Hello,

We hire out handling robots to small factories, and we need a new standard unit: a six-axis industrial robot arm on its own floor stand. We would take 300 a year for our branches. It should cost no more than 7,500 euros to build, without its control cabinet.

It handles 6 kg, gripper included, with the centre of that load up to 100 mm ahead of the tool flange and 50 mm off its axis. Grippers are up to 200 mm long. Pointing straight down, they must reach 1,400 mm from the arm's upright axis, over conveyors 600 to 1,000 mm high. The arm must turn through 280° in all. We want 150°/s or better on the three main axes, 320°/s on the wrist axes, and ±0.1 mm repeatability.

The tool face is ISO 9409-1-40-4-M6. Our cabinets give 220 V, feed 4,350 W of motors in all, and end in two heavy-duty size 16B cable hoods. A 6 mm air hose, 24 V and six signals must come up inside the machine as far as the elbow.

The stand may take 1,250 by 1,050 mm of floor. The whole unit must stay under 420 kg for our branch forklifts. Floors are concrete, and we may drill them.

Hirers are not gentle. They run two shifts in dust and oil mist at 5 to 40 °C, and they drive arms into the ends of their travel at full speed. After that we want to change a cheap part, not a casting. The arm must hold its pose when power fails, and keep its zero through six months in store.

You have your own machining, sheet-metal, welding and paint shops. Your suppliers cover die, sand and investment casting, forging, extrusion, plastics and rubber moulding, gears, heat treatment, electronics and standard drives.

Regards,
Fleet purchasing

The designer's answer:

**1. Shoulder height follows from the conveyor**

A 200 mm gripper pointing down on a 1,000 mm conveyor puts the wrist centre at 1,000 + 200 + 114 = 1,314 mm. I take a lower arm of 730 and a forearm set 135 up and 750 ahead, which is 762 from elbow to wrist. The shoulder stands 150 ahead of the upright axis.

- Base straight on the floor: the shoulder is at 475, and the reach is 150 + √(1,492² − 839²) = 1,384 mm. That is too short.
- On a 320 pedestal and a 20 floor plate: the shoulder is at 815, and the reach is 150 + √(1,492² − 499²) = 1,556 mm.

**2. The floor must hold the arm, because ballast is too heavy**

I estimate the overturning moment at peak drive torque at 2,560 N·m. The unit's own weight holds 382 × 9.81 × 0.465 = 1,743 N·m. Ballast alone would need 560 kg, over the limit, so four M16 anchors hold the plate. Anchoring the pedestal directly would pull 2,560 / (2 × 0.456) = 2.8 kN on each anchor. The plate's 830 spacing brings that to 1.5 kN. Whether the branches' concrete bears this, and the 1.7 kN of a J2 crash, must be checked in the anchor maker's tables. The pedestal is laser-cut S235, welded, with its top ground afterwards.

**3. The elbow carries its own motor**

A rod from a motor at the shoulder would take 7.4 kg off the elbow and save 7.4 × 9.81 × 0.73 = 53 N·m at J2. It would also add rod joints that wear, and limit how far the forearm folds back. The servo and reducer therefore lie on the elbow axis.

The lower arm is one-sided, so each reducer's own main bearing carries its joint. The cost aim decides this: catalogue reducers with bearings and seals replace gear sets and large bearings of our own.

**4. Torque, within 4,350 W**

The worst case is the arm level and stretched. Estimated masses and distances from J2 are 20 kg at 0.37 m, 19 at 0.79, 13 at 1.16, 3 at 1.53 and the load at 1.71. Ramps take 0.4 s.

| Axis | Needed, N·m | Rated / peak, N·m | Speed |
|---|---|---|---|
| J1 | 590 in the ramp | 385 / 1,150 | 178°/s |
| J2 | 514 at rest, 955 in the ramp | 600 / 1,500 | 176°/s |
| J3 | 146 at rest, 244 in the ramp | 240 / 610 | 210°/s |
| J4 | 15 at rest | 59 / 175 | 385°/s |
| J5 | 15 at rest | 18 / 53 | 375°/s |
| J6 | 3 at rest | 7 / 23 | 600°/s |

The servos are 1,000, 2,000, 750, 400, 100 and 100 W, which uses the whole supply. Ratings are motor torque × ratio × efficiency, capped by the reducer; J2's 9.55 × 102 × 0.8 = 779 is capped at 600.

J2 has only 86 N·m to spare at rest, or 9 kg at 1 m. So the links from the lower arm outward are aluminium A356; iron would weigh 2.6 times as much. Base and turret stay close to the upright axis, and are ductile iron. The lower arm's waist is a box 111 × 62 with 8 walls. At 955 N·m its stress is 955,000 / 68,300 = 14 N/mm².

J4's crossed roller bearing takes 580 N·m of tilt. I estimate 460 with J1, J2 and J3 at full speed together.

**5. Cables go through the turning axes**

A loop outside the base would snag over 320° of turn. J1 therefore has a hollow cycloidal reducer, with a guard tube of 44 bore for eight cables and the air hose. That puts the servo off the axis, on gears of 28 and 87 teeth. Ahead of the 32.54:1 reducer, their 0.1 mm backlash shrinks to 0.1 / 87 / 32.54 × 1,642 = 0.06 mm at full reach.

About 0.7 m of cable lies free in the base and the guard tube. For the 13 mm trunk that is 54 diameters for 160°, or 360° in 120; the cable is rated for 360° in 80. The wrist leads twist in a straight 0.3 m on the J4 axis.

The motors of J2 and J3 lie on their axes and leave no way through. A conduit outside the lower arm therefore carries the trunks, the air hose and the tool's cable from the turret to the elbow. There, motor and encoder plugs have different codings and cannot be swapped.

**6. A slim wrist needs its motors behind it**

A 100 mm servo on the bend axis would stand some 70 mm outside the side cover. Both wrist servos sit in the forearm instead, 220 and 300 mm back, and drive by toothed belts. J4 to J6 use strain-wave reducers, which are light and nearly free of backlash. Mitre gears in the wrist body turn the drive towards the flange.

**7. Crashes should end in cheap parts**

- J1: a polyurethane bumper meets a mild steel post at ±163.5°. The post's tongue bends and is renewed.
- J2: buffers 70 long act at 69° back and 138° forward. Squeezed over 20 mm, a 290 J crash would peak near 2 × 290 / 0.02 = 29 kN. These are soft enough to give 40 mm, which halves that to 14.5 kN and costs 24° of travel. But a solid buffer squeezed from 70 to 30 mm stiffens, and I estimate its peak at 1.5 × 14.5 = 22 kN.
- J3: two buffers on a steel stop act at 78° down and 148° up.
- J5: acetal pads act at ±137°.
- J4: with more than 360° in all it could have no plain fixed stop, and an overrun would tear the wrist leads. It therefore turns ±165°. At ±167.5° the head of an M10 screw in the forearm's flange meets a mild steel tongue, which is screwed under the roll head. The tongue is 16 wide, 12 thick and 56 long, is struck 48 from its root, and bends at 235 × 12 × 16² / 4 / 48 = 3.8 kN. On a radius of 73 mm that is 275 N·m, and the drive gives 175 at most. I estimate 2.8 kg·m² about J4, most of it the drive's own. A crash of 2.8 × 6.7² / 2 = 63 J then turns J4 by a further 63 / 275 = 0.23 rad, or 13°, and the tongue is renewed. If the drive keeps pushing with 175, that grows to 63 / (275 − 175) = 0.63 rad, or 36°, and the screw could slip past the tongue. The driver must therefore cut out on following error, within a time still to be worked out.
- J6 turns more than 360° in all, which a plain fixed stop cannot allow. It relies on the controller, and twists no cable of the machine.

**8. How the pieces are made**

- Base, turret, links, covers and hood: sand castings. At 300 a year patterns pay and dies do not. They need draft, cored rooms and 2.5 mm of stock on machined faces.
- Lower arm: at 905 long it exceeds our machining centre. Both reducer seats are finished in one clamping on the router table, with light cuts.
- Forearm: both fork seats are bored in one set-up, so that the bend bearings line up.
- Gears: 42CrMo4, turned, hobbed and tooth-hardened.
- Shafts, tubes and tool flange: turned C45.
- Panels, rings and combs: laser-cut.
- Bought: servos with brake and absolute encoder, reducers, belts, mitre gears, bearings, seals, buffers, connectors and conduit.

**9. Assembly**

1. Anchor the floor plate and stud the welded pedestal to it.
2. Join base, J1 reducer and turret on the bench; bolt them down on two dowels.
3. Add the J1 servo and the J2 drive, then hang the lower arm.
4. Build the elbow with its J3 drive and bolt it on.
5. Build wrist, forearm and J4 drive on the bench; bolt them to the elbow.
6. Draw in the harness, grease, close the covers, and set the zeros with a pin gauge.

**10. Service**

- The J4 servo and the harness junctions are reached by the back panel, the J3 servo and its plugs under the hood, the belts under the side covers.
- The encoder battery sits behind a base panel and is changed with the cabinet on. The cabinet's stop must be pressed first, so that the arm cannot move, and must leave the encoders fed.

**11. Check against the brief**

- 6 kg at the stated offset: met by calculation at rest and with one axis ramping; J2 and J5 have the least to spare. Fast moves of several axes at once, with the tool bent down, may ask more than J5's 53 N·m. They must be calculated, given longer ramps where needed, and tested.
- Reach: met, 1,556 mm at the worst height.
- Turn: met, 320°.
- Speed: the gearing allows 176°/s at the slowest main axis and 375°/s at the slowest wrist axis, but this is not yet shown under load. The servos run close to their top speed there. J2's is rated at 2,000 / 9.55 = 209 rad/s, or 118°/s at the joint, and has less torque above that. All six torque curves must be read at 150 and 320°/s, and any servo that falls short changed.
- Repeatability: to be tested.
- Tool face, 220 V, 4,350 W and 16B hoods: met.
- Air, 24 V and six signals as far as the elbow: met; they end in its left wall, and the hirer's own lines run on from there. Inside the machine all the way: missed, since from turret to elbow they run in the outside conduit, which a knock can reach. An inside way needs hollow drives at J2 and J3, at more cost and weight; would fleet purchasing accept the conduit?
- Floor space: met, 1,100 × 930 mm.
- Mass: open. The estimate of 382 kg is only 9% under 420, and heavier castings could add some 30 kg. The first unit must be weighed, and the floor plate lightened if it is over.
- Dust, oil mist, temperature and two shifts: to be tested. J4's pinion runs at 14 m/s in grease, so its heating needs watching. J1's ramps at 590 N·m may fill only (385 / 590)² = 43% of the time before they exceed its rating. We need the busiest cycle from fleet purchasing, to settle this and the reducers' life.
- Holding when power fails: every servo has a spring brake; to be tested under load.
- Six months in store: met with a fresh battery, 5.4 Ah / 0.6 mA = 9,000 h. One cell would leave almost no reserve.
- Crashes: missed at J2 and J3, otherwise to be tested. J2's blow goes straight into the turret casting, and puts 22 kN × 0.125 m = 2.8 kN·m on the floor anchors. With the arm stretched, the masses of section 4 make 57 kg·m² about J2. J4's bearing, 0.99 m out, then takes (13 × 1.16 × 0.17 + 3 × 1.53 × 0.54 + 6 × 1.71 × 0.72) / 57 = 22% of that moment as tilt, some 600 N·m, just above its 580. The arm's weight and the drive's push come on top. J2's buffers must be longer still and give 60 mm, which brings that to 600 × 40 / 60 = 400 N·m and costs more travel. Their width and seats have still to be worked out, and J2 must then be tried with the drive still pushing. A J3 crash tilts the bearing by an estimated 1,200 N·m, well above its 580. J3's buffers must be longer and softer, with three times the squeeze, which costs some travel. That brings the crash to about 400 N·m before the pads' stiffening, the arm's weight and the drive's push, so J3 must be tried in the same way. Pads of that length could buckle at their 25 mm diameter: wider ones, their seats and the strikers on the elbow have still to be worked out. The model below still has J3's short pads and J2's buffers of 70, and is not to be released before both are changed. Most of J4's blow passes through its reducer, which must come through the test unhurt, also with the drive still pushing. J6 has no mechanical stop.
- 7,500 euros: not costed. Catalogue reducers, sand castings and laser-cut plate serve it. Suppliers' prices and our shop hours must be added up before release.
- 300 a year: the processes suit it.

design.py (build123d, millimetres) builds the pieces and their assembly, and ends with product, the parts list, where each made piece names the folder of its shop programs. Its other words: bodies: what moves as one, the first standing still; joins: how the copies of a body hold; joints: a tree, each at 0 in the pose drawn; couples: gears, screws, belts and cables; cables: drawn only; order: each copy with the way it comes from, and how far; show: about six seconds of the product at work; stands: false if it is held, hung or bolted down; mounted: what a wall, door or bench holds; yearly: how many are made in a year; spec: the ratings, loads, sizes and flows of such a product; drives: what moves each axis; tools: tool points with their payload. Part 1 of 5:

FILE: design.py
"""Six-axis industrial robot arm for 6 kg, on a welded pedestal and a floor plate."""

import math
from functools import cache
from typing import NamedTuple

from build123d import *


# ---------------------------------------------------------------- standards and kinds of feature
PITCH = {3: 0.5, 4: 0.7, 5: 0.8, 6: 1.0, 8: 1.25, 10: 1.5, 12: 1.75, 14: 1.0, 16: 2.0, 32: 1.5}  # 14 and 32 are the fittings' fine threads
TAP_DRILL = {3: 2.5, 4: 3.3, 5: 4.2, 6: 5.0, 8: 6.8, 10: 8.5, 12: 10.2, 14: 13.0, 16: 14.0, 32: 30.5}
CLEARANCE = {3: 3.4, 4: 4.5, 5: 5.5, 6: 6.6, 8: 9.0, 10: 11.0, 12: 14.0, 16: 18.0}
COUNTERBORE = {3: 6.5, 4: 8.0, 5: 9.5, 6: 11.0, 8: 14.0, 10: 18.0}
CAP_HEAD = {3: (5.5, 2.5), 4: (7, 3), 5: (8.5, 4), 6: (10, 5), 8: (13, 6), 10: (16, 8), 16: (24, 14)}  # ISO 4762: head, key
DRILL_POINT, JIG_POINT = 140, 118
DRAFT, STOCK = 1.5, 2.5  # of the sand castings
LEAD_IN, RING_LEAD_IN = 0.6, 0.3  # chamfer of seats and spigots; under a thin O-ring it is smaller, and leaves the cord a flat floor
EDGE_BREAK, PLATE_BEVEL = 0.3, 0.5  # milled edges that a hand meets are broken, and the open edges of floor plate and pedestal bevelled
PLAY, FIT = 0.04, 0.02  # a turned pilot, and the ground spigot of a servo or reducer, are this much under their H7 seats
RING_PRESS, SMALL_RING_PRESS = 0.01, 0.005  # a ground journal over the bore of a bearing ring that turns, k5
ZERO_PIN = (4, 5)  # diameter and depth
SHAFT_PLAY, PRESS, RIM_PRESS = 0.02, 0.08, 0.07  # a keyed shaft under its bore; the press seats of a cable tube, tight in a warm casting too, and of a pulley's flange over theirs
PILOT_H, COLLAR_H, CORD = 2, 3, 2  # of the wheels' spigots, the tubes' collars and the reducers' O-rings
GAP = 0.1  # between the parts of a bought unit
X, Y, Z = Vector(1, 0, 0), Vector(0, 1, 0), Vector(0, 0, 1)
FLIP = Rot(180, 0, 0)
UP, DOWN = (Align.CENTER, Align.CENTER, Align.MIN), (Align.CENTER, Align.CENTER, Align.MAX)


class Holes(NamedTuple):
    """Like holes. Each mouth has its z out of the metal; kind is drill, tap or ream; sink is a counterbore's diameter and depth."""
    name: str
    mouths: list
    d: float
    depth: float
    kind: str = "drill"
    through: bool = True
    sink: tuple = (0, 0)
    point: float = DRILL_POINT


class Recess(NamedTuple):
    """Round steps (diameter, depth, fits), widest first, under a face whose z points out of the metal. An island of this diameter stays in the middle."""
    name: str
    place: Location
    steps: tuple
    island: float = 0
    lead: float = LEAD_IN


class Flat(NamedTuple):
    """A milled face, w by h, whose z points out of the metal."""
    name: str
    place: Location
    w: float
    h: float
    r: float = 10.5


class Bolts(NamedTuple):
    size: int
    pcd: float
    count: int

    @property
    def at(self):
        return [polar(self.pcd / 2, (k + 0.5) * 360 / self.count) for k in range(self.count)]


class Servo(NamedTuple):
    """An AC servo with brake and absolute encoder. Its flange lies on z = 0, its shaft points to +z and its sockets to +x."""
    bought: str
    frame: float
    flange: float
    spigot: tuple  # diameter, height
    bolts: Bolts
    lengths: tuple  # stator, brake, encoder
    cap: float  # the encoder's diameter
    shaft: tuple  # diameter, length, key width, tapped end
    sockets: tuple  # (thread, distance from the flange)
    grams: tuple  # stator, rotor, brake, encoder


class Reducer(NamedTuple):
    """A gear unit with its own output bearing and lip seal. Its case is seated on z = 0 and its output faces +z."""
    bought: str
    ratio: float
    flange: tuple  # diameter, from, to
    body: tuple  # diameter, from, to
    output: tuple  # diameter, face, bore
    case_bolts: Bolts
    sunk: float  # depth of the case's counterbores
    out_bolts: Bolts
    grams: tuple  # case, output, input
    cover: float = 0  # the case's end wall, which carries a bearing of the input
    pilot: tuple = ()  # diameter and height of a spigot on the output's face


class Ring(NamedTuple):
    """An O-ring that lies in a step of a face joint and is squeezed by a fifth."""
    bore: float
    cord: float
    room: float  # beside the cord, where a spigot bounds the step

    @property
    def depth(self):
        return 0.8 * self.cord

    @property
    def step(self):
        return self.bore + 2 * (self.cord + self.room), self.depth, False

    def below(self, level):
        return self.step[0], level + self.depth, False


class Buffer(NamedTuple):
    """A polyurethane buffer on a threaded stud."""
    d: float
    h: float
    stud: int
    reach: float

    def tap(self, *seats):
        return tapped("buffer", list(seats), self.stud, self.reach + 2)


def polar(r, degrees):
    return r * math.cos(math.radians(degrees)), r * math.sin(math.radians(degrees))


def corners(w, h, x=0, y=0):
    return [(x + w / 2, y + h / 2), (x - w / 2, y + h / 2), (x - w / 2, y - h / 2), (x + w / 2, y - h / 2)]


def facing(normal, origin=(0, 0, 0)):
    """A frame with z along normal; its x is the product's y on a side face, and else the product's x."""
    return Plane(origin, x_dir=Y if abs(normal.X) > 0.9 else X, z_dir=normal).location


def mouths(place, points, z=0, out=1):
    return [place * Pos(x, y, z) * (Location() if out > 0 else FLIP) for x, y in points]


def spots(normal, points):
    return [facing(normal, p) for p in points]


def tapped(name, where, size, depth, through=False):
    return Holes(name, where, size, depth, "tap", through)


def clear(name, where, size, depth, sunk=0):
    return Holes(name, where, CLEARANCE[size], depth, sink=(COUNTERBORE[size], sunk) if sunk else (0, 0))


def reamed(name, where, d, depth, through=False):
    return Holes(name, where, d, depth, "ream", through)


def zero_pin(normal, at):
    """Each joint has a pair of these, in line at its zero. A gauge with two pins bridges them while the encoder is set."""
    return reamed("zero pin", spots(normal, [at]), *ZERO_PIN)


# ---------------------------------------------------------------- skeleton
FLOOR_T, PEDESTAL_H = 20, 320
SHOULDER_Y, SHOULDER_Z = -150, 475  # J2 from the J1 axis and the mounting face
ARM_L, ROLL_Z, FOREARM_L, TOOL_Y = 730, 135, 750, -114
SWING, LEAN, BOW, BEND = -8, -21, 19, 65

MOUNT = Pos(0, 0, FLOOR_T + PEDESTAL_H)
TURRET = MOUNT * Rot(0, 0, SWING)
ARM = TURRET * Pos(0, SHOULDER_Y, SHOULDER_Z) * Rot(LEAN, 0, 0)
ELBOW = ARM * Pos(0, 0, ARM_L) * Rot(BOW, 0, 0)
HEAD = ELBOW * Pos(0, 0, ROLL_Z)
FOREARM = HEAD * Pos(0, -FOREARM_L, 0)
WRIST = FOREARM * Rot(BEND, 0, 0)

# ---------------------------------------------------------------- servos and reducers
# The noses of the J1 to J4 servos are walls of grease rooms. These four are ordered with the lip seal in the nose, which keeps the grease from brake and encoder
SWING_SERVO = Servo("AC servo motor 130 frame 220 V 1 kW 4.8 N m 3000 rpm max, shaft oil seal, 24 V brake, 17-bit absolute encoder", 130, 12, (110, 6), Bolts(8, 145, 4), (88, 52, 38), 92, (22, 57, 8, 6), ((28, 120), (16, 163)), (4200, 1700, 1500, 400))
SHOULDER_SERVO = Servo("AC servo motor 130 frame 220 V 2 kW 9.55 N m 3000 rpm max, shaft oil seal, 24 V brake, 17-bit absolute encoder", 130, 12, (110, 6), Bolts(8, 145, 4), (108, 52, 38), 92, (22, 57, 8, 6), ((28, 88), (16, 128), (16, 184)), (5900, 2600, 1500, 400))
ELBOW_SERVO = Servo("AC servo motor 80 frame 220 V 750 W 2.4 N m 4500 rpm max, shaft oil seal, 24 V brake, 17-bit absolute encoder", 80, 8, (70, 3), Bolts(6, 90, 4), (90, 38, 26), 64, (19, 35, 6, 5), ((23, 114), (12, 142)), (1750, 750, 700, 150))
ROLL_SERVO = Servo("AC servo motor 60 frame 220 V 400 W 1.27 N m 6000 rpm max, shaft oil seal, 24 V brake, 17-bit absolute encoder", 60, 7, (50, 3), Bolts(5, 70, 4), (72, 32, 22), 52, (14, 30, 5, 5), ((12, 88), (12, 116)), (900, 350, 380, 100))
WRIST_SERVO = Servo("AC servo motor 40 frame 220 V 100 W 0.32 N m 5000 rpm max, 24 V brake, 17-bit absolute encoder", 40, 5, (30, 2.5), Bolts(4, 46, 4), (52, 25, 23), 38, (8, 25, 2, 0), ((12, 66), (12, 86)), (350, 110, 180, 60))
SOCKET_H, SOCKET_THREAD, SMALL_PLUG = 10, 7, 12
PLUG_EXIT = {28: (34, 34), 23: (28, 26), 16: (0, 46), 12: (15, 12)}  # where the cable leaves a plug: aside and out
SHAFT_D, FLAT_DEPTH, FLAT_L = 8, 0.5, 6  # the wrist's shafts and their flats
SHAFT_R = (SHAFT_D - SHAFT_PLAY) / 2
KEY_W, KEY_L, KEY_SEAT = WRIST_SERVO.shaft[2], 10, 1.2  # DIN 6885 A 2 x 2

SWING_UNIT = Reducer("hollow cycloidal reducer size 50C, 32.54:1, 490 N m, with main bearings and seal", 32.54, (222, 0, 20), (182, -17, 39), (150, 47, 76), Bolts(8, 204, 8), 0, Bolts(10, 116, 8), (5600, 8000, 1000))
SHOULDER_UNIT = Reducer("cycloidal reducer size 60N, 102:1, 600 N m, with main bearings, seal and input gear", 102, (183, 0, 18), (152, -33, 30), (124, 36, 26), Bolts(8, 167, 12), 8, Bolts(10, 96, 10), (3500, 5400, 600), pilot=(80, 3))
ELBOW_UNIT = Reducer("cycloidal reducer size 25N, 126:1, 245 N m, with main bearings, seal and input gear", 126, (133, 0, 16), (110, -26, 27), (94, 35, 30), Bolts(5, 122, 12), 5, Bolts(8, 70, 8), (1500, 2300, 200))
ROLL_UNIT = Reducer("hollow strain wave reducer size 32, 50:1, 99 N m, with seals and crossed roller bearing for 580 N m of tilt", 50, (142, 0, 33), (90, -8, 33), (100, 47, 54), Bolts(5, 130, 12), 5, Bolts(6, 78, 12), (1550, 1100, 450), 14)
BEND_UNIT = Reducer("strain wave reducer size 17, 80:1, 29 N m, with crossed roller bearing, seal and input shaft", 80, (79, -7, 0), (62, -9, 10), (46, 17, 14), Bolts(4, 71, 6), 0, Bolts(5, 27, 6), (260, 170, 50), 4)
TWIST_UNIT = Reducer("strain wave reducer size 14, 50:1, 7 N m, with crossed roller bearing, seal and input shaft", 50, (70, 0, 20), (52, -22, 20), (44, 22, 10), Bolts(4, 61, 6), 5, Bolts(4, 17, 6), (380, 170, 60))
CYCLOIDAL = (SWING_UNIT, SHOULDER_UNIT, ELBOW_UNIT)
INPUT_SCREW = {6: 100, 5: 40}  # length of the screw that holds an input gear on its servo
DOWEL_D, DOWEL_L = 6, 16  # ISO 2338, half in each part
DOWEL_TIGHT, DOWEL_FREE = DOWEL_D - 0.02, DOWEL_D + 0.02
# A pin beside a spigot or a round dowel only clocks its joint. Its free half is a diamond, whose lands allow 0.1 along the line between the two
DIAMOND_LAND, DIAMOND_WAIST, DIAMOND_UNDER = 1, 0.7, 0.02
BASE_DOWEL, FLANGE_DOWEL, FLANGE_DOWEL_AT = (10, 20), (4, 8), [(0, -17)]  # ISO 2338
# O-rings of the grease rooms, under the servos' flanges and the reducers' outputs
MOTOR_RING, ELBOW_RING, ROLL_RING = Ring(SWING_SERVO.spigot[0], 2, 0.7), Ring(ELBOW_SERVO.spigot[0], 1, 0.4), Ring(ROLL_SERVO.spigot[0], 1, 0.4)
DECK_RING, HUB_RING = Ring(90, 2, 0), Ring(50, 2, 0)
SNOUT_RING = Ring(TWIST_UNIT.body[0], 1, 0.4)
# The stops lie 2 to 4 degrees past the working ranges
REAR_BUFFER, FRONT_BUFFER, ELBOW_PAD = Buffer(50, 70, 10, 16), Buffer(50, 70, 10, 16), Buffer(25, 25, 6, 8)
SWING_STOP, ELBOW_STOPS, BEND_STOP = 163.5, (78, -148), 137

# ---------------------------------------------------------------- harness
# Up the J1 tube: diameter, place in the tube, socket and place on it. The air hose starts between the sockets.
RISER_R, POWER, SIGNAL, AIR = 14.5, 0, 1, 2
RISERS = {"motor trunk": (13, polar(RISER_R, 0), POWER, (-8, -4)), "swing motor": (10, polar(RISER_R, 60), POWER, (7, -24)), "shoulder motor": (10, polar(RISER_R, -56), POWER, (-8, 20)),
          "shoulder brake": (5, polar(RISER_R, -92), POWER, (9, 26)), "encoder trunk": (10, (0, 0), SIGNAL, (-8, -10)), "swing encoder": (6, polar(RISER_R, 104), SIGNAL, (-8, -29)),
          "shoulder encoder": (6, polar(RISER_R, -117), SIGNAL, (-8, 28)), "tool signals": (6, polar(RISER_R, 142), SIGNAL, (8, -16)), "tool air": (6, polar(RISER_R, -142), AIR, (0, 0))}
TRUNKS = {"motor trunk": (0, 6), "encoder trunk": (0, -7), "tool signals": (9.6, -1.5), "tool air": (-9.6, -1.5)}  # these go on to the elbow: y and z in the turret's gland
TRUNK_ENDS = dict(zip(TRUNKS, [(5, -4), (-7, -3.5), (3.5, 8), (-3.5, 8)]))  # and in the elbow's
BATTERY_LEAD, EARTH_LEAD = (4, SIGNAL, (9, 14)), (3, POWER, (-9, -28))  # diameter, socket and place on it
WRIST_LEADS = [(5.5, -3.5, -3.5), (4.5, 3.5, -3.5), (5.5, -3.5, 3.5), (4.5, 3.5, 3.5)]  # through the J4 tube, motor and encoder of J5 and of J6: diameter, x and z
BASE_LOOP = [(0, 0, 150), (0, 0, 60), (0, -88, 60), (-78, -88, 56), (-78, 30, 56), (-10, 120, 66), (-10, 200, 76)]  # the slack for J1
CONDUIT_D, GLAND_THREAD, GLAND_BORE, GLAND_L = 34.5, 32, 26, 30
BULKHEAD_THREAD, BULKHEAD_L, BULKHEAD_H = 14, 5, 17
GROMMET_L, GROMMET_LIP, GROMMET_GRIP = 6, 3, 0.6

# ---------------------------------------------------------------- floor plate and pedestal
FLOOR_L, FLOOR_W, FLOOR_R, TAB_L, TAB_W = 1000, 930, 60, 1100, 540
TAB_R = 2
FLOOR = Rot(0, 0, 42) * Pos(-22, 0, 0)
ANCHOR_SPAN = (894, 830)  # M16 bolts in drop-in anchors hold the plate down on the concrete; what lies under the floor is not drawn
TOP_W, TOP_T, PLATE_T = 370, 19.5, 10
FOOT_W, FOOT_SPAN, STUD_SPAN, STUD_L = 115, 556, 456, 130
FOOT_TOP = FLOOR_T + PLATE_T
SIDE_H, ARCH_H, ARCH_R = PEDESTAL_H - TOP_T - PLATE_T, 188, 30
ARCH_W = FOOT_SPAN - 2 * FOOT_W
GUSSET_W, GUSSET_H, GUSSET_KNEE, GUSSET_TIP = 91, 305, 108, 3
BOLT_SPAN = 270
BASE_DOWEL_AT, DOWEL_SLOT = [(100, -135), (-100, 135)], 4  # the base has a hole for the first dowel, and for the second a slot along their line
ANCHOR_HOLES = clear("anchor bolts", mouths(Location(), corners(*ANCHOR_SPAN), FLOOR_T), 16, FLOOR_T)
STUD_TAPS = tapped("pedestal studs", mouths(FLOOR.inverse(), corners(STUD_SPAN, STUD_SPAN), FLOOR_T), 12, FLOOR_T, True)
FLOOR_HOLES = [ANCHOR_HOLES, STUD_TAPS]
TOP_DOWELS = reamed("robot dowels", mouths(Location(), BASE_DOWEL_AT, TOP_T), BASE_DOWEL[0] - FIT, TOP_T, True)
TOP_HOLES = [tapped("robot bolts", mouths(Location(), corners(BOLT_SPAN, BOLT_SPAN), TOP_T), 16, TOP_T, True), TOP_DOWELS]
STUD_AT = STUD_SPAN / 2 - (FOOT_SPAN - FOOT_W) / 2

# ---------------------------------------------------------------- base
BASE_W, BASE_R, SOLE_W, SOLE_H, PLATE_TOP, BASE_H = 330, 22, 308, 8, 30, 198
CONE = (150, 135, 125, 122)  # radius at the plate, half-way, at the shoulder and at the top
CONE_MID, CONE_SHOULDER, BASE_WALL = 88, 150, 11
DECK_Z, DECK_SEAT = 166, 186
LEFT_X, LEFT_W, LEFT_TOP = -167, 164, 143
RIGHT_X, RIGHT_W, RIGHT_Z = 174, 98, (64, 178)
REAR_Y, REAR_W, REAR_TOP, STEP_Y, STEP_W = 270, 172, 152, 232, 150
LEFT_PORT, RIGHT_PORT, REAR_PORT = facing(-X, (LEFT_X, 0, 86)), facing(X, (RIGHT_X, 0, 121)), facing(Y, (0, REAR_Y, 82))
LEFT_PANEL, RIGHT_PANEL, REAR_PANEL = (154, 106), (96, 110), (162, 130)
PANEL_T, REAR_T, PANEL_EDGE, PORT_RIM = 3, 5, 7, 14
SWING_Z = DECK_SEAT + SWING_UNIT.output[1]
SWING_OUT = Pos(0, 0, SWING_Z) * FLIP
TUBE_D, TUBE_BORE, TUBE_COLLAR, TUBE_TOP = 50, 44, 55, 318
# The J1 stop: a post in a slot of the base's rear, with a tongue of mild steel that reaches forward to the bumper
# The tongue stands J1's peak torque. A crash at full speed and reach (430 J) bends it 30 degrees at 16 kN, and the post is then renewed.
POST_Y, POST, POST_H, POST_POCKET, POST_SCREWS, POST_BOSS = 223, (60, 46), 60, 8, (36, 22), (90, 60)
TONGUE_W, TONGUE_H, TONGUE_Y, TONGUE_ROOT = 22, 20, 121, 8.5
POST_SEAT = Pos(0, POST_Y, BASE_H - POST_POCKET)
DRAIN_R, DRAIN_Z, DRAIN_ANGLE = 41, 176, 135  # the old grease leaves under the reducer
WASHER_SEAT = PLATE_TOP - 2


def panel_points(size):
    return corners(size[0] - 2 * PANEL_EDGE, size[1] - 2 * PANEL_EDGE)


def dowel_point(unit):
    return [(unit.out_bolts.pcd / 2, 0)]


BASE_FLATS = [
    Flat("mounting face", facing(-Z), BASE_W + 10, BASE_W + 10),
    Flat("top face", facing(Z, (0, 55, BASE_H)), 280, 400),
    Flat("left port", LEFT_PORT, 200, 190),
    Flat("right port", RIGHT_PORT, 140, 150),
    Flat("rear port", REAR_PORT, 210, 190),
    Flat("post's slot", POST_SEAT * Pos(0, 5, 0), POST[0] + 0.2, POST[1] + 34),
]
BASE_RECESSES = [
    Recess("J1 reducer seat", Pos(0, 0, BASE_H), ((196, 7, False), (SWING_UNIT.output[0], BASE_H - DECK_SEAT, True), DECK_RING.below(BASE_H - DECK_SEAT), (TUBE_D, BASE_H - DECK_Z + 1, True))),
    Recess("underside of the deck", facing(-Z, (0, 0, DECK_Z)), ((140, 0, False),)),
    *[Recess("washer seat", m, ((33, 0, False),)) for m in mouths(Location(), corners(BOLT_SPAN, BOLT_SPAN), WASHER_SEAT)],
]
BASE_BOLTS = clear("mounting holes", mouths(Location(), corners(BOLT_SPAN, BOLT_SPAN), 0, -1), 16, PLATE_TOP)
DECK_BOLTS = clear("J1 output screws", mouths(SWING_OUT, SWING_UNIT.out_bolts.at, SWING_Z - DECK_Z), 10, DECK_SEAT - DECK_Z + STOCK)
DECK_DOWEL = reamed("J1 dowel", mouths(SWING_OUT, dowel_point(SWING_UNIT), SWING_UNIT.output[1], -1), DOWEL_TIGHT, DOWEL_L / 2)
DECK_EARTH = tapped("earth screw", spots(-Z, [(38, 0, DECK_Z)]), 4, 8)
SOLE_DOWEL = reamed("pedestal's dowel", mouths(Location(), BASE_DOWEL_AT[:1], 0, -1), BASE_DOWEL[0] + FIT, BASE_DOWEL[1] / 2 + 1)
SOLE_SLOT = Plane((*BASE_DOWEL_AT[1], SOLE_DOWEL.depth), x_dir=Vector(BASE_DOWEL_AT[1]), z_dir=-Z)
DRAIN_MOUTH = Rot(0, 0, DRAIN_ANGLE) * facing(X, (CONE[3] + 1.5, 0, DRAIN_Z))
DRAIN_WELL = Holes("grease well", mouths(Location(), [polar(DRAIN_R, DRAIN_ANGLE)], DECK_SEAT - DECK_RING.depth), 6, 9, through=False)
DRAIN_PLUG = tapped("grease outlet", [DRAIN_MOUTH], 10, 13)
BASE_SIDE_HOLES = [DECK_EARTH, Holes("grease way", [DRAIN_MOUTH], TAP_DRILL[10], CONE[3] - DRAIN_R, through=False, point=JIG_POINT), DRAIN_PLUG, zero_pin(-X, (-CONE[3] - 1, 0, 188))]
BASE_HOLES = [
    BASE_BOLTS, DECK_BOLTS, DECK_DOWEL, SOLE_DOWEL, DRAIN_WELL,
    tapped("stop post", mouths(POST_SEAT, corners(*POST_SCREWS)), 10, 14, True),
    tapped("left panel", mouths(LEFT_PORT, panel_points(LEFT_PANEL)), 5, 9),
    tapped("battery panel", mouths(RIGHT_PORT, panel_points(RIGHT_PANEL)), 5, 9),
    tapped("connector panel", mouths(REAR_PORT, panel_points(REAR_PANEL)), 5, 9),
]
POST_BOLTS = clear("screws", mouths(Location(), corners(*POST_SCREWS), POST_H), 10, POST_H)
# Size 16B heavy-duty connectors on the rear panel: 35 x 82 cut-out, screws on 32 x 103
HAN_X, HAN_CUT, HAN_SCREWS, HAN_FLANGE, HAN_HOOD = 36, (35, 82), (32, 103), (43, 113, 4), (43, 93, 78)
HAN_AT = [(-HAN_X, 0), (HAN_X, 0)]
SOCKET_X = (-HAN_X, HAN_X, 0)  # power, signals, air
HAN_SEAT, HAN_EXIT, HAN_GLAND = 28, 54, 66
AIR_TAP = tapped("air inlet", mouths(Location(), [(0, 0)], REAR_T), BULKHEAD_THREAD, REAR_T, True)
HAN_TAPS = tapped("connector screws", mouths(Location(), [p for x, y in HAN_AT for p in corners(*HAN_SCREWS, x, y)], REAR_T), 4, REAR_T, True)
EARTH_LUG, EARTH_WASHER = (4.3, 12, 0.8), (4.3, 8, 0.5)
EARTH_TAP = tapped("earth screw", mouths(Location(), [(0, 42)], 0, -1), 4, REAR_T, True)
COMB, COMB_Y, COMB_SPACER, COMB_AT, TIE_HOLE, TIE_GAP = (112, 78, 4), 3, 30, [(0, -20), (0, 20)], 3.5, 4.5
COMB_TAPS = tapped("comb spacers", mouths(Location(), COMB_AT, 0, -1), 4, REAR_T, True)
# Encoder battery and its board, behind the dark panel
BOARD, BOARD_T, BOARD_Y, BOARD_SCREWS, SPACER_L = (60, 38), 1.6, 19, (52, 30), 8
BATTERY_HEADER, ENCODER_HEADER, HEADER_PITCH = (-18, 8), (0, -10), 2.5
PACK, PACK_Y, PACK_SCREWS, PACK_EAR = (52, 31, 17), -21, 59, 3
BOARD_TAPS = tapped("board spacers", mouths(Location(), corners(*BOARD_SCREWS, 0, BOARD_Y), 0, -1), 3, PANEL_T, True)
PACK_TAPS = tapped("battery holder", mouths(Location(), [(-PACK_SCREWS / 2, PACK_Y), (PACK_SCREWS / 2, PACK_Y)], 0, -1), 3, PANEL_T, True)

# ---------------------------------------------------------------- turret
SKIRT_Z, NECK_R, RING_R, RING_Z, BODY_R, BODY_TOP, CROWN_R, CROWN_Z = 202, 116, 144, (257, 266), 126, 306, 39, 325
BOSS_R, BOSS_Z = 63, (311, 317)  # over the centre gear's bearing
LUG_X, LUG_Y, LUG_Z, LUG_W = 150, 75, 266, 26
DRUM_R, DRUM_X, DRUM_END, PAD_X, PAD_W = 93, -84, 8, 60, 134
NECK_BORE = 96  # bored with the J2 motor's seat, and the datum for the reducer's
PILLAR_X, RIB_X, WEB_X = -82, -48, 42
WEB_SIDE = ((-216, 416), (-216, 285), (-50, 285), (-50, 300), (-88, 346), (-132, 392), (-160, 430))
FLARE_R, FLARE_Z, FLARE_ANGLE = 100, 290, 50  # the web's front sweeps out of the body
FLARE_CENTRE = BODY_R - 0.5 + FLARE_R
RIB_REAR, STOP_SEAT_Z, STOP_BOSS_X, STOP_BOSS_Z = 28, 429, -101, 400  # the rib carries J2's rear stop, which the arm's lug meets at 69 degrees
STOP_BOSS = ((-44, STOP_BOSS_Z), (RIB_REAR - 1, STOP_BOSS_Z), (RIB_REAR - 1, STOP_SEAT_Z + 4), (-44, STOP_SEAT_Z + 4))
RIB_SIDE = ((-150, 400), (-84, 310), (-84, 300), (RIB_REAR, 300), (RIB_REAR, STOP_SEAT_Z - 2), (-47, STOP_SEAT_Z - 2), (-62, 486), (-150, 486))
REAR_SEAT = Pos(-75, -14, STOP_SEAT_Z)
GEAR_MODULE, WHEEL_TEETH, PINION_TEETH, BACKLASH = 2, 87, 28, 0.1
SWING_MOTOR_ANGLE, MOTOR_PAD_Z, MOTOR_PAD_W, MOTOR_PAD_T = 75, 335, 140, 21
PINION_AT = polar(GEAR_MODULE * (WHEEL_TEETH + PINION_TEETH) / 2, SWING_MOTOR_ANGLE)
GEAR_BOSS = ((-40, 42), (98, 42), (98, 78), (60, 157), (0, 160), (-40, 156))
GEAR_ROOM_R, GEAR_ROOM_Z, PINION_ROOM_R, PINION_FLOOR = 112, (268, 300), 36, 264
WHEEL_Z, WHEEL_FACE, WHEEL_HUB, WHEEL_BOLTS = 262, (14, 32), 80, Bolts(5, 67, 6)
WHEEL_BEARING, WHEEL_SHOULDER, BEARING_FLOAT = (80, 100, 10), (84, 34), 0.3  # 6816, over the centre gear; the reducers alone locate along their axes
WHEEL_TOP, BEARING_Z = WHEEL_SHOULDER[1] + WHEEL_BEARING[2], WHEEL_Z + WHEEL_SHOULDER[1]
WHEEL_HOLES = clear("screws", mouths(Location(), WHEEL_BOLTS.at, WHEEL_TOP), WHEEL_BOLTS.size, WHEEL_TOP, 9)
SWING_SLEEVE = (54, 58, SWING_Z - WHEEL_Z)  # the reducer's hollow input: bore, wheel seat, face
SWING_PINION_SIZE = (36, 21, 53)  # hub, face, length
SWING_SEAL, SEAL_DEPTH = (TUBE_D, 65, 8), 20  # DIN 3760
SWING_CASE = Rot(0, 0, SWING_MOTOR_ANGLE) * SWING_OUT
SWING_MOTOR = facing(-Z, (*PINION_AT, MOTOR_PAD_Z))
SHOULDER_CASE = facing(-X, (DRUM_X, SHOULDER_Y, SHOULDER_Z))
SHOULDER_MOTOR = Plane((PAD_X, SHOULDER_Y, SHOULDER_Z), x_dir=-Z, z_dir=-X).location
# J1's bumper is a polyurethane cap on a lug of the turret; its flanks meet the post's tongue flat.
BUMPER_R, BUMPER_Z, BUMPER_H, BUMPER_LUG, BUMPER_LUG_R, BUMPER_LUG_Z = (120, 156), 231, 23, 24, 146, (232, 262)
BUMPER = Pos(0, 0, BUMPER_Z)
BUMPER_AT = [(x, 243 - BUMPER_Z) for x in (-5.5, 5.5)]
BUMPER_BOLTS = clear("screws", spots(-Y, [(x, -BUMPER_R[1], z) for x, z in BUMPER_AT]), 5, BUMPER_R[1] - BUMPER_LUG_R)
# J2's forward buffer stands on a milled seat of the web. The arm's lug meets it at 138 degrees on a lever of 125;
# a crash at full speed (290 J) squeezes it by 40 mm at some 22 kN, and the lug's face is then parallel to the seat.
FRONT_LEVER, FRONT_ANGLE, FRONT_SQUEEZE, FRONT_BOSS = 125, 157, 40, (56, -84)  # the boss's width and its rear end
STOP_LUG, STOP_LUG_Z, STOP_LUG_X = (42, 44), 136, -66  # on the lower arm
FRONT_SEAT = Pos(REAR_SEAT.position.X, SHOULDER_Y, SHOULDER_Z) * Rot(FRONT_ANGLE, 0, 0) * facing(Y, (0, FRONT_SQUEEZE - FRONT_BUFFER.h - STOP_LUG[0] / 2, FRONT_LEVER))
FRONT_SPOT = Recess("front buffer's seat", FRONT_SEAT * Pos(0, 0, FRONT_BUFFER.h), ((FRONT_BUFFER.d + 10, FRONT_BUFFER.h, False),))
RIB_GLAND, HARNESS_HOLE = facing(-X, (PILLAR_X, 0, 368)), TAP_DRILL[GLAND_THREAD]
CONDUIT_BORE, CROWN_BORE = CONDUIT_D + 0.6, TUBE_D + 4
TURRET_FLATS = [
    Flat("J1 motor pad", facing(Z, (*PINION_AT, MOTOR_PAD_Z)), MOTOR_PAD_W + 24, MOTOR_PAD_W + 24),
    Flat("buffer seat", REAR_SEAT * Pos(0, 11, 0), 76, 84),
]
TURRET_RECESSES = [
    Recess("J1 reducer seat", facing(-Z, (0, 0, SKIRT_Z)), ((2 * NECK_R + 16, 0, False), (SWING_UNIT.flange[0] + 1, SWING_Z - SKIRT_Z, False), (SWING_UNIT.body[0], GEAR_ROOM_Z[0] - SKIRT_Z, True))),
    Recess("J1 bearing and seal seats", facing(-Z, (0, 0, BEARING_Z)), ((2 * BOSS_R - 2, 0, False), (WHEEL_BEARING[1], WHEEL_BEARING[2] + BEARING_FLOAT, True), (WHEEL_BEARING[1] - 6, SEAL_DEPTH - SWING_SEAL[2], False),
                                                                        (SWING_SEAL[1], SEAL_DEPTH, True), (CROWN_BORE, CROWN_Z - BEARING_Z + 2, True))),
    Recess("J1 motor seat", SWING_MOTOR * FLIP, (MOTOR_RING.step, (SWING_SERVO.spigot[0], 8, True))),
    Recess("J2 reducer seat", SHOULDER_CASE, ((2 * DRUM_R + 4, 0, False), (SHOULDER_UNIT.body[0], 35, True))),
    Recess("J2 motor seat", SHOULDER_MOTOR * FLIP, ((190, 0, False), MOTOR_RING.step, (SHOULDER_SERVO.spigot[0], 8, True), (NECK_BORE, PAD_X + 14, True))),
    FRONT_SPOT,
]
TURRET_HOLES = [
    tapped("J1 case screws", mouths(SWING_CASE, SWING_UNIT.case_bolts.at), 8, 17),
    tapped("J1 motor", mouths(SWING_MOTOR, SWING_SERVO.bolts.at, 0, -1), 8, 15),
    tapped("J2 case screws", mouths(SHOULDER_CASE, SHOULDER_UNIT.case_bolts.at), 8, 17),
    tapped("J2 motor", mouths(SHOULDER_MOTOR, SHOULDER_SERVO.bolts.at, 0, -1), 8, 15),
    REAR_BUFFER.tap(REAR_SEAT), FRONT_BUFFER.tap(FRONT_SEAT)._replace(name="front buffer"),
    Holes("harness way", [RIB_GLAND], HARNESS_HOLE, RIB_X - PILLAR_X + 1),
    tapped("conduit gland", [RIB_GLAND], GLAND_THREAD, 11),
]
GREASE_Z, NIPPLE = 282, (7, 3, 10.5, 5.5)  # DIN 71412 A: across the flats, hexagon, height, thread
TURRET_PLUGS = tapped("grease inlets and vents", [
    Pos(-35, SHOULDER_Y, SHOULDER_Z) * Rot(35, 0, 0) * Pos(0, 0, DRUM_R),
    Pos(-18, SHOULDER_Y, SHOULDER_Z) * Rot(92, 0, 0) * Pos(0, 0, DRUM_R),
    Rot(0, 0, -150) * facing(-Y, (0, -BODY_R, GREASE_Z))], 6, 25, True)
NIPPLE_TAP = tapped("J1 grease inlet", spots(X, [(BODY_R, 0, GREASE_Z)]), 6, 25, True)
TURRET_SIDE_HOLES = [
    TURRET_PLUGS, NIPPLE_TAP,
    tapped("transport frame", [facing(X * side, (side * LUG_X, y, LUG_Z)) for side in (1, -1) for y in (-LUG_Y, LUG_Y)], 12, 18),
    tapped("bumper", spots(-Y, [(x, -BUMPER_LUG_R, BUMPER_Z + z) for x, z in BUMPER_AT]), 5, 12),
    zero_pin(-X, (-NECK_R, 0, 245)), zero_pin(-Y, (-70, SHOULDER_Y - DRUM_R + 1, SHOULDER_Z)),
    tapped("switch dog", [Rot(0, 0, a) * Pos(0, -FLARE_CENTRE, FLARE_Z) * Rot(120, 0, 0) * Pos(0, 0, -FLARE_R) for a in (-15, -9)], 6, 10),
]

# ---------------------------------------------------------------- lower arm
HUB_R, TOP_R, WAIST_R = 98, 77, 2075
ARM_OUT, ARM_IN, ARM_TIP, ARM_PARTING, ARM_WALL, ARM_EDGE = -182, -120, -132, -127, 8, 5
HUB_FACE, TOP_FACE, SLOPE_Z, RAMP_Z = -106, -97, (55, 635), (102, 138, 622, 650)
HUB_PLATE, HUB_DRAIN_R = 14, 21.5
HUB_RINGS, PRESSURE_T = {SHOULDER_UNIT: (118, 74), ELBOW_UNIT: (90, 50)}, 5  # steel rings spread the output screws' load over the aluminium
LUG_WALL = 17
WINDOW_Z, WINDOW, LID, LID_SCREWS = (190, 480), (42, 90), (84, 122), 64
SADDLE_T, SADDLE_H = 2, 23
ELBOW_SEAT = -77
SHOULDER_OUT = facing(-X, (DRUM_X, 0, 0))
ELBOW_CASE = facing(-X, (ELBOW_SEAT, 0, 0))
ELBOW_OUT = Pos(0, 0, ARM_L) * ELBOW_CASE
CAP_D, CAP_T, CAP_CORE = 32, 7, 26  # sealing caps over the input gears' screws, and their holes as cast
HUB_WELL, CAP_PROUD = (44, 8.5), 2  # a well in each hub takes the clamp that holds the arm while its seats are bored
LIDS = [facing(-X, (ARM_OUT, 0, z)) for z in WINDOW_Z]
LID_AT = [(-LID_SCREWS / 2, 0), (LID_SCREWS / 2, 0)]
BUFFER_R, BUFFER_ANGLES, BUFFER_T, BUFFER_SCREWS = (101, 127), (-98, -55), 32, (-86, -67)  # J3's stop, with a pad on each end
BUFFER = facing(X, (TOP_FACE, 0, ARM_L))
CRESCENT_W, CRESCENT_ANGLES = 40, (-95, -69)  # the stop's raised seat
BUFFER_AT = [polar(sum(BUFFER_R) / 2, a) for a in BUFFER_SCREWS]
BUFFER_BOLTS = clear("screws", mouths(Location(), BUFFER_AT, BUFFER_T), 10, BUFFER_T, 10)
PAD_SEATS = [Rot(0, 0, a) * facing(Y * side, (sum(BUFFER_R) / 2, 0, BUFFER_T / 2)) for a, side in zip(BUFFER_ANGLES, (-1, 1))]
HUBS = {SHOULDER_UNIT: SHOULDER_OUT * Pos(0, 0, SHOULDER_UNIT.output[1] + HUB_PLATE), ELBOW_UNIT: ELBOW_OUT * Pos(0, 0, ELBOW_UNIT.output[1] + HUB_PLATE)}
ARM_FLATS = [
    Flat("outer wall", facing(-X, (ARM_OUT, 0, sum(SLOPE_Z) / 2)), 220, 640),
    Flat("elbow face", facing(X, (TOP_FACE, 0, 700)), 190, 250),
    Flat("stop lug", facing(X, (STOP_LUG_X, 0, STOP_LUG_Z)), 70, 70),
]
HUB_DEPTH, TOP_DEPTH = HUB_FACE - DRUM_X + SHOULDER_UNIT.output[1], TOP_FACE - ELBOW_SEAT + ELBOW_UNIT.output[1]
ARM_RECESSES = [
    Recess("J2 output seat", facing(X, (HUB_FACE, 0, 0)), ((2 * HUB_R + 16, 0, False), (SHOULDER_UNIT.body[0] + 4, 10, False), (SHOULDER_UNIT.output[0] + 2, HUB_DEPTH, False),
                                                           (SHOULDER_UNIT.pilot[0], HUB_DEPTH + SHOULDER_UNIT.pilot[1] + 0.3, True))),
    Recess("J3 output seat", BUFFER, ((ELBOW_UNIT.body[0] + 4, 9, False), (ELBOW_UNIT.output[0], TOP_DEPTH, True))),
    *[Recess("pressure ring's seat", place, ((HUB_RINGS[unit][0] + 2, 0, False),), CAP_D + 4) for unit, place in HUBS.items()],
    *[Recess("hub's middle", HUBS[unit] * Pos(0, 0, -HUB_PLATE) * FLIP, (HUB_RING.below(pilot), (*HUB_WELL, False), (CAP_D, HUB_PLATE + 2 * STOCK, True)))
      for unit, pilot in ((SHOULDER_UNIT, SHOULDER_UNIT.pilot[1]), (ELBOW_UNIT, 0))],
]
HUB_BOLTS = clear("J2 output screws", mouths(HUBS[SHOULDER_UNIT], SHOULDER_UNIT.out_bolts.at), 10, HUB_PLATE)
TOP_BOLTS = clear("J3 output screws", mouths(HUBS[ELBOW_UNIT], ELBOW_UNIT.out_bolts.at), 8, HUB_PLATE)
HUB_DRAINS = tapped("grease outlets", [place * Pos(0, -HUB_DRAIN_R, 0) for place in HUBS.values()], 6, HUB_PLATE, True)
HUB_DOWEL = reamed("J2 dowel", mouths(SHOULDER_OUT, dowel_point(SHOULDER_UNIT), SHOULDER_UNIT.output[1], -1), DOWEL_TIGHT, HUB_PLATE, True)
TOP_DOWEL = reamed("J3 dowel", mouths(ELBOW_OUT, dowel_point(ELBOW_UNIT), ELBOW_UNIT.output[1], -1), DOWEL_TIGHT, HUB_PLATE, True)
ARM_HOLES = [
    HUB_BOLTS, TOP_BOLTS, HUB_DOWEL, TOP_DOWEL, HUB_DRAINS,
    zero_pin(-Y, (-115, -HUB_R, 0)), zero_pin(Y, (-108, TOP_R, ARM_L)),
    tapped("buffer", mouths(BUFFER, BUFFER_AT), 10, 20),
    tapped("stop lug", spots(X, [(STOP_LUG_X, 7, STOP_LUG_Z + 10), (STOP_LUG_X, -7, STOP_LUG_Z - 10)]), 10, 15),
    tapped("switch bracket", spots(X, [(ARM_IN, y, 566) for y in (10, 25, 40)]), 6, ARM_WALL + 2, True),
    tapped("window lids", [m for lid in LIDS for m in mouths(lid, LID_AT)], 5, ARM_WALL + 2, True),
]

# ---------------------------------------------------------------- elbow housing and its covers
ELBOW_W, ELBOW_R, ELBOW_TOP, ELBOW_FRONT, ELBOW_REAR, ELBOW_WALL, ELBOW_EDGE = 120, 80, 248, -150, 20, 8, 20
SLANT = 42  # the underside, from level
ELBOW_BOSS_R, ELBOW_MOTOR_X, FRONT_WALL = 68, -26, 14
RAIL_Y, RAIL_W, RAIL_TOP, RAIL_SCREWS = (-100, -32), 20, 266, 84
STRIKER_W, STRIKER_X = 22, -92  # the rear striker, and the rib that backs both
STRIKER_HEEL, STRIKER_BLEND = 10, 8  # a heel towards the axis and a blend at the root spread a striker's blow into the wall
STRIKERS = [Rot(0, 0, end - stop) * Pos(sum(BUFFER_R) / 2, side * (ELBOW_PAD.h + STRIKER_W / 2)) for end, stop, side in zip(BUFFER_ANGLES, ELBOW_STOPS, (-1, 1))]
HOOD_X, HOOD_NOSE, HOOD_R, HOOD_CORNER, HOOD_WALL, HOOD_LIP = (62, 171), -124, 79, 16, 6, 10
HOOD_BORE, LIP_PLAY, LIP_WALL = 4, 0.2, 10  # the machined rim's wall
HOOD_SCREW_X = HOOD_X[0] + HOOD_LIP / 2
ELBOW_MOTOR = Plane((ELBOW_MOTOR_X, 0, 0), x_dir=-Y, z_dir=-X).location
BACK_PORT, BACK_PANEL, BACK_WINDOW = facing(Y, (0, ELBOW_REAR, 160)), (108, 160), (78, 146)  # a plain lid; the plugs are worked, and the J4 servo comes out, by this window
# The conduit ends on a hollow boss of the left wall, in which the trunks turn down past the J4 servo. The tool's air and signals end in the same wall
SPOUT_X, SPOUT, SPOUT_AT, GLAND_Z = -90, (58, 66), (-113, 192), 200
GLAND, INLET_X = facing(-X, (SPOUT_X, SPOUT_AT[0], GLAND_Z)), -40
OUTLET_TAPS = tapped("tool outlets", spots(-X, [(-ELBOW_W / 2, -60, z) for z in (217, 168)]), BULKHEAD_THREAD, ELBOW_WALL, True)
# A comb on two spacers of the drive plate grips the wrist's leads on the J4 axis, and carries the junctions of the two trunks, whose sockets face the window
ELBOW_COMB, ELBOW_COMB_Y, ELBOW_SPACER, ELBOW_COMB_AT = (74, 76, PANEL_T), 8, (6, 70, 8), [(-18, -22), (18, -22)]  # its y is down
CLAMP_BORE, CLAMP_SLOT, CLAMP_NOTCH = 21, 7, (20, 12)  # the leads go in by the slot; the notch passes the J4 servo's sockets
JUNCTION, JUNCTION_AT, JUNCTION_SCREWS, JUNCTION_SOCKETS = (36, 24, 22), [(-19, 32), (19, 32)], [(0, -8), (0, 8)], [(-9.5, 5), (9.5, 5)]
TRUNK_X, TAIL_X, TAIL_Z = 28, 34, 15  # where trunks and tails leave the junctions
JUNCTION_BOLTS = clear("junctions", [m for at in JUNCTION_AT for m in mouths(Pos(*at), JUNCTION_SCREWS, 0, -1)], 4, PANEL_T)
HEAD_AT = [(x * s, z) for x, z in ((47, 99), (51, 66), (49, -66)) for s in (1, -1)]
HEAD_DOWELS = [(-24, -70), (24, -70)]
HEAD_JOINT = facing(-Y, (0, ELBOW_FRONT, 0))  # in the head's frame
ELBOW_JOINT = Pos(0, 0, ROLL_Z) * HEAD_JOINT
DRIVE_PLATE = (100, 100, 68, 103, 15)  # width, height, width and top of the motor's tongue, thickness
HOOD_SCREWS = [facing(Z, (HOOD_SCREW_X, y, HOOD_R)) for y in (-95, -15)] + [facing(Y, (HOOD_SCREW_X, HOOD_R, 0))]
ELBOW_FLATS = [
    Flat("head joint", ELBOW_JOINT, 160, 270),
    Flat("back", BACK_PORT * Pos(0, -12, 0), 150, 188),
    Flat("rails", facing(Z, (0, sum(RAIL_Y) / 2, RAIL_TOP)), 150, 120),
    Flat("top of the lip", facing(X, (HOOD_X[0] + HOOD_LIP, -20, 0)), 240, 190),
]
ELBOW_RECESSES = [
    Recess("J3 reducer seat", ELBOW_CASE, ((2 * ELBOW_BOSS_R + 4, 0, False), (ELBOW_UNIT.body[0], 28, True), (ELBOW_SERVO.spigot[0], ELBOW_MOTOR_X - ELBOW_SEAT + 1, True))),
    Recess("J3 motor face", ELBOW_MOTOR * FLIP, ((112, 0, False), ELBOW_RING.step)),
]
HEAD_PINS = reamed("head dowels", mouths(ELBOW_JOINT, HEAD_DOWELS), DOWEL_FREE, FRONT_WALL + 1, True)
ELBOW_HOLES = [
    tapped("J3 case screws", mouths(ELBOW_CASE, ELBOW_UNIT.case_bolts.at), 5, 16),
    tapped("conduit gland", [GLAND], GLAND_THREAD, ELBOW_WALL, True), OUTLET_TAPS,
    tapped("head screws", mouths(ELBOW_JOINT, HEAD_AT), 6, 14),
    HEAD_PINS,
    tapped("back panel", mouths(BACK_PORT, panel_points(BACK_PANEL)), 5, 9),
    tapped("rails", spots(Z, [(x, y, RAIL_TOP) for y in RAIL_Y for x in (-RAIL_SCREWS / 2, RAIL_SCREWS / 2)]), 6, 12),
]
ELBOW_PLUG = tapped("grease inlet", spots(Y, [(INLET_X, ELBOW_R - 1, 0)]), 6, 11)
ELBOW_SIDE_HOLES = [
    Holes("grease way", ELBOW_PLUG.mouths, TAP_DRILL[6], ELBOW_R - 1 - ELBOW_SERVO.spigot[0] / 2), ELBOW_PLUG,
    zero_pin(Y, (-69, ELBOW_BOSS_R, 0)),
    tapped("J3 motor", mouths(ELBOW_MOTOR, ELBOW_SERVO.bolts.at, 0, -1), 6, 14),
    tapped("hood screws", [m * Pos(0, 0, -HOOD_BORE - LIP_PLAY) for m in HOOD_SCREWS], 4, LIP_WALL + 1, True),
    tapped("switch dog", [facing(X, (STRIKER_X + 14, 0, 0)) * STRIKERS[0] * facing(X, (STRIKER_W / 2, 0, 0))], 6, 8),
]
HOOD_DRAIN = tapped("drain", spots(Y, [(HOOD_X[1] - 14, HOOD_R - 2.4, 0)]), 5, HOOD_WALL + 1, True)
HOOD_HOLES = [clear("screws", HOOD_SCREWS, 4, HOOD_WALL + 1), HOOD_DRAIN]

# ---------------------------------------------------------------- roll head, on the J4 axis
# The J4 reducer's output is fast to the head. Its case, the ring ahead of the collar, turns with the forearm.
HEAD_FACE, COLLAR_R, COLLAR_Y, KNOB_R, KNOB_Y, KNOB_Z = -180, 72, -220, 27, -197, 69
ROLL_SEAT = -255
ROLL_CASE = facing(Y, (0, ROLL_SEAT, 0))
ROLL_OUT_Y = ROLL_SEAT + ROLL_UNIT.output[1]
ROLL_MODULE, ROLL_WHEEL_TEETH, ROLL_PINION_TEETH, ROLL_FACE = 1.5, 56, 30, 12
ROLL_OFFSET = ROLL_MODULE * (ROLL_WHEEL_TEETH + ROLL_PINION_TEETH) / 2
ROLL_WHEEL_Y, ROLL_WHEEL_HUB, ROLL_WHEEL_RECESS, ROLL_WHEEL_BOLTS = -178, 56, (66, 7), Bolts(3, 47, 4)
ROLL_WHEEL_FACE = (8, 8 + ROLL_FACE)
ROLL_WHEEL_HOLES = clear("screws", mouths(Location(), ROLL_WHEEL_BOLTS.at, ROLL_WHEEL_FACE[1] - ROLL_WHEEL_RECESS[1]), ROLL_WHEEL_BOLTS.size, ROLL_WHEEL_FACE[1] - ROLL_WHEEL_RECESS[1])
ROLL_SLEEVE = (36, 40, ROLL_WHEEL_Y - ROLL_SEAT)  # the reducer's hollow input: bore, wheel seat, face
ROLL_PINION_SIZE = (26, ROLL_FACE + 2, 32)  # hub, face, length
# The cable tube is pressed into the forearm's flange. It reaches from behind the drive plate's seal to the end of the throat, where a grommet grips the leads
ROLL_TUBE_SEAT, ROLL_TUBE_NOSE, ROLL_TUBE_L = 16, 100, 250
ROLL_FLOOR, ROLL_ROOMS, ROLL_WAY = -196, (92, 54), 60
ROLL_TUBE, ROLL_SEAL = (32, 28, 35), (32, 42, 7)  # tube, bore, collar; DIN 3760
PLATE_JOINT = HEAD_JOINT * FLIP  # z to the rear, y down
PLATE_AT, PLATE_DOWEL_AT = corners(84, 76), [(44, 28), (-44, -28)]
ROLL_MOTOR = Plane((0, ELBOW_FRONT + DRIVE_PLATE[4], ROLL_OFFSET), x_dir=-Z, z_dir=-Y).location
# J4's stop: a tongue of mild steel under the collar, which the striker, a screw in the forearm's flange, meets at 167.5 degrees either way.
# The tongue stands J4's peak torque. A crash at full speed (63 J) bends it 20 degrees at 3.8 kN, and it is then renewed.
ROLL_STOP, ROLL_STOP_AT = (38, 34, 16), corners(22, 18)
ROLL_TONGUE = (16, 73, 4, 6)  # width, end, room under it, radius at its root
ROLL_STOP_SEAT = facing(-Z, (0, -201, -69))
ROLL_STOP_BOLTS = clear("screws", mouths(Location(), ROLL_STOP_AT, ROLL_STOP[2]), 6, ROLL_STOP[2], 8)
HEAD_FLATS = [Flat("joint face", PLATE_JOINT, 170, 270), Flat("stop's seat", ROLL_STOP_SEAT * Pos(0, 2.5, 0), 70, 41)]
HEAD_RECESSES = [
    Recess("J4 reducer seat", facing(-Y, (0, COLLAR_Y, 0)), ((2 * COLLAR_R + 6, 0, False), (ROLL_UNIT.output[0], ROLL_OUT_Y - COLLAR_Y, True))),
    Recess("wheel room", PLATE_JOINT, ((ROLL_ROOMS[0], ELBOW_FRONT - ROLL_FLOOR, False), (ROLL_WAY, ELBOW_FRONT - ROLL_OUT_Y + 1, True))),
    Recess("pinion room", PLATE_JOINT * Pos(0, -ROLL_OFFSET, 0), ((ROLL_ROOMS[1], 24, False), (40, 36, False))),
]
HEAD_BOLTS = clear("head screws", mouths(facing(-Y, (0, HEAD_FACE, 0)), HEAD_AT), 6, ELBOW_FRONT - HEAD_FACE + STOCK, 7)

ROLL_OUT_BOLTS = clear("J4 reducer screws", mouths(ROLL_CASE, ROLL_UNIT.out_bolts.at, ROLL_UNIT.output[1], -1), ROLL_UNIT.out_bolts.size, ROLL_FLOOR - ROLL_OUT_Y + STOCK)
HEAD_PLUG = tapped("grease inlet", spots(-Y, [(0, KNOB_Y, KNOB_Z + 12)]), 6, 12, True)
HEAD_VENT = tapped("grease outlet", [Rot(0, -35, 0) * facing(-X, (-COLLAR_R - 0.5, ROLL_FLOOR + 6, 0))], 6, COLLAR_R + 1 - ROLL_ROOMS[0] / 2, True)  # low on the left, to the outside
HEAD_ZERO = zero_pin(-X, (-COLLAR_R, COLLAR_Y + 10, 0))
PLATE_DOWELS = reamed("drive plate's dowels", mouths(PLATE_JOINT, PLATE_DOWEL_AT), DOWEL_TIGHT, DOWEL_L / 2)
HEAD_HOLES = [
    HEAD_BOLTS, ROLL_OUT_BOLTS, HEAD_PLUG, HEAD_VENT, HEAD_ZERO, PLATE_DOWELS,
    reamed("dowels", mouths(HEAD_JOINT, HEAD_DOWELS, 0, -1), DOWEL_TIGHT, DOWEL_L / 2),
    tapped("drive plate", mouths(PLATE_JOINT, PLATE_AT), 5, 12),
    tapped("roll stop", mouths(ROLL_STOP_SEAT, ROLL_STOP_AT), 6, 13),
]
PLATE_RECESSES = [
    Recess("seal seat", Pos(0, 0, DRIVE_PLATE[4]), ((ROLL_SEAL[1], ROLL_SEAL[2], True), (ROLL_TUBE[0] + 3, DRIVE_PLATE[4] + 1, False))),
    Recess("motor seat", Pos(0, -ROLL_OFFSET, DRIVE_PLATE[4]), (ROLL_RING.step, (ROLL_SERVO.spigot[0], DRIVE_PLATE[4] + 1, True)), lead=RING_LEAD_IN),
]
PLATE_BOLTS = clear("screws", mouths(Location(), PLATE_AT, DRIVE_PLATE[4]), 5, DRIVE_PLATE[4])
SPACER_TAPS = tapped("comb spacers", mouths(Location(), ELBOW_COMB_AT, DRIVE_PLATE[4]), ELBOW_SPACER[0], ELBOW_SPACER[2] + 1)
PLATE_HOLES = [PLATE_BOLTS, SPACER_TAPS, reamed("dowels", mouths(Location(), PLATE_DOWEL_AT, DRIVE_PLATE[4]), DOWEL_FREE, DRIVE_PLATE[4], True),
               tapped("motor", mouths(Pos(0, -ROLL_OFFSET, DRIVE_PLATE[4]), ROLL_SERVO.bolts.at), 5, 10.5)]

# ---------------------------------------------------------------- forearm, from the wrist centre
FORK_X, FORK_GAP, FORK_R, BOX_END, BOX_CORNER, CROTCH_Y, FOREARM_WALL = 65, 44, 69, 348, 18, 100, 7
FLANGE_R, FLANGE_Y, THROAT_R, THROAT_Y, ROOT_R = ROLL_UNIT.flange[0] / 2, (467, FOREARM_L + ROLL_SEAT), 43, 425, 57
FLANGE_BEVEL, FLANGE_SEAM = (6, 9), (2, 3)  # across and along
TUBE_FLOOR = FLANGE_Y[1] + ROLL_UNIT.body[1] - 0.5  # the reducer's case bears on the flange's face, and its spigot stays clear of this floor
CHANNEL_X, CHANNEL_RIM, CROTCH_WALL = 55, 15, 20
MOTOR_WINDOW, BEND_MOTOR_Y, TWIST_MOTOR_Y = (140, 66), 220, 300
MOTOR_WINDOW_Y = (BEND_MOTOR_Y + TWIST_MOTOR_Y) / 2
COVER_R, COVER_RIM, COVER_X, COVER_WALL, DOME_R, DOME_DRAFT = 67, 5, 92, 4, 55, 12
COVER_SCREW_R, COVER_SCREW_Y = 61, (32, 130, 228, 326)
NOSE_BULGE, SCALLOP_R = (12, 52), 6  # the dome's nose reaches out between its screws: shift and radius
COVER_AT = [(y, s * COVER_SCREW_R) for y in COVER_SCREW_Y for s in (1, -1)] + [polar(COVER_SCREW_R, a) for a in (128, 180, 232)]
BELLY, BELLY_PLATE, BELLY_WINDOW = facing(-Z, (0, 262, -66)), (122, 164), (82, 136)
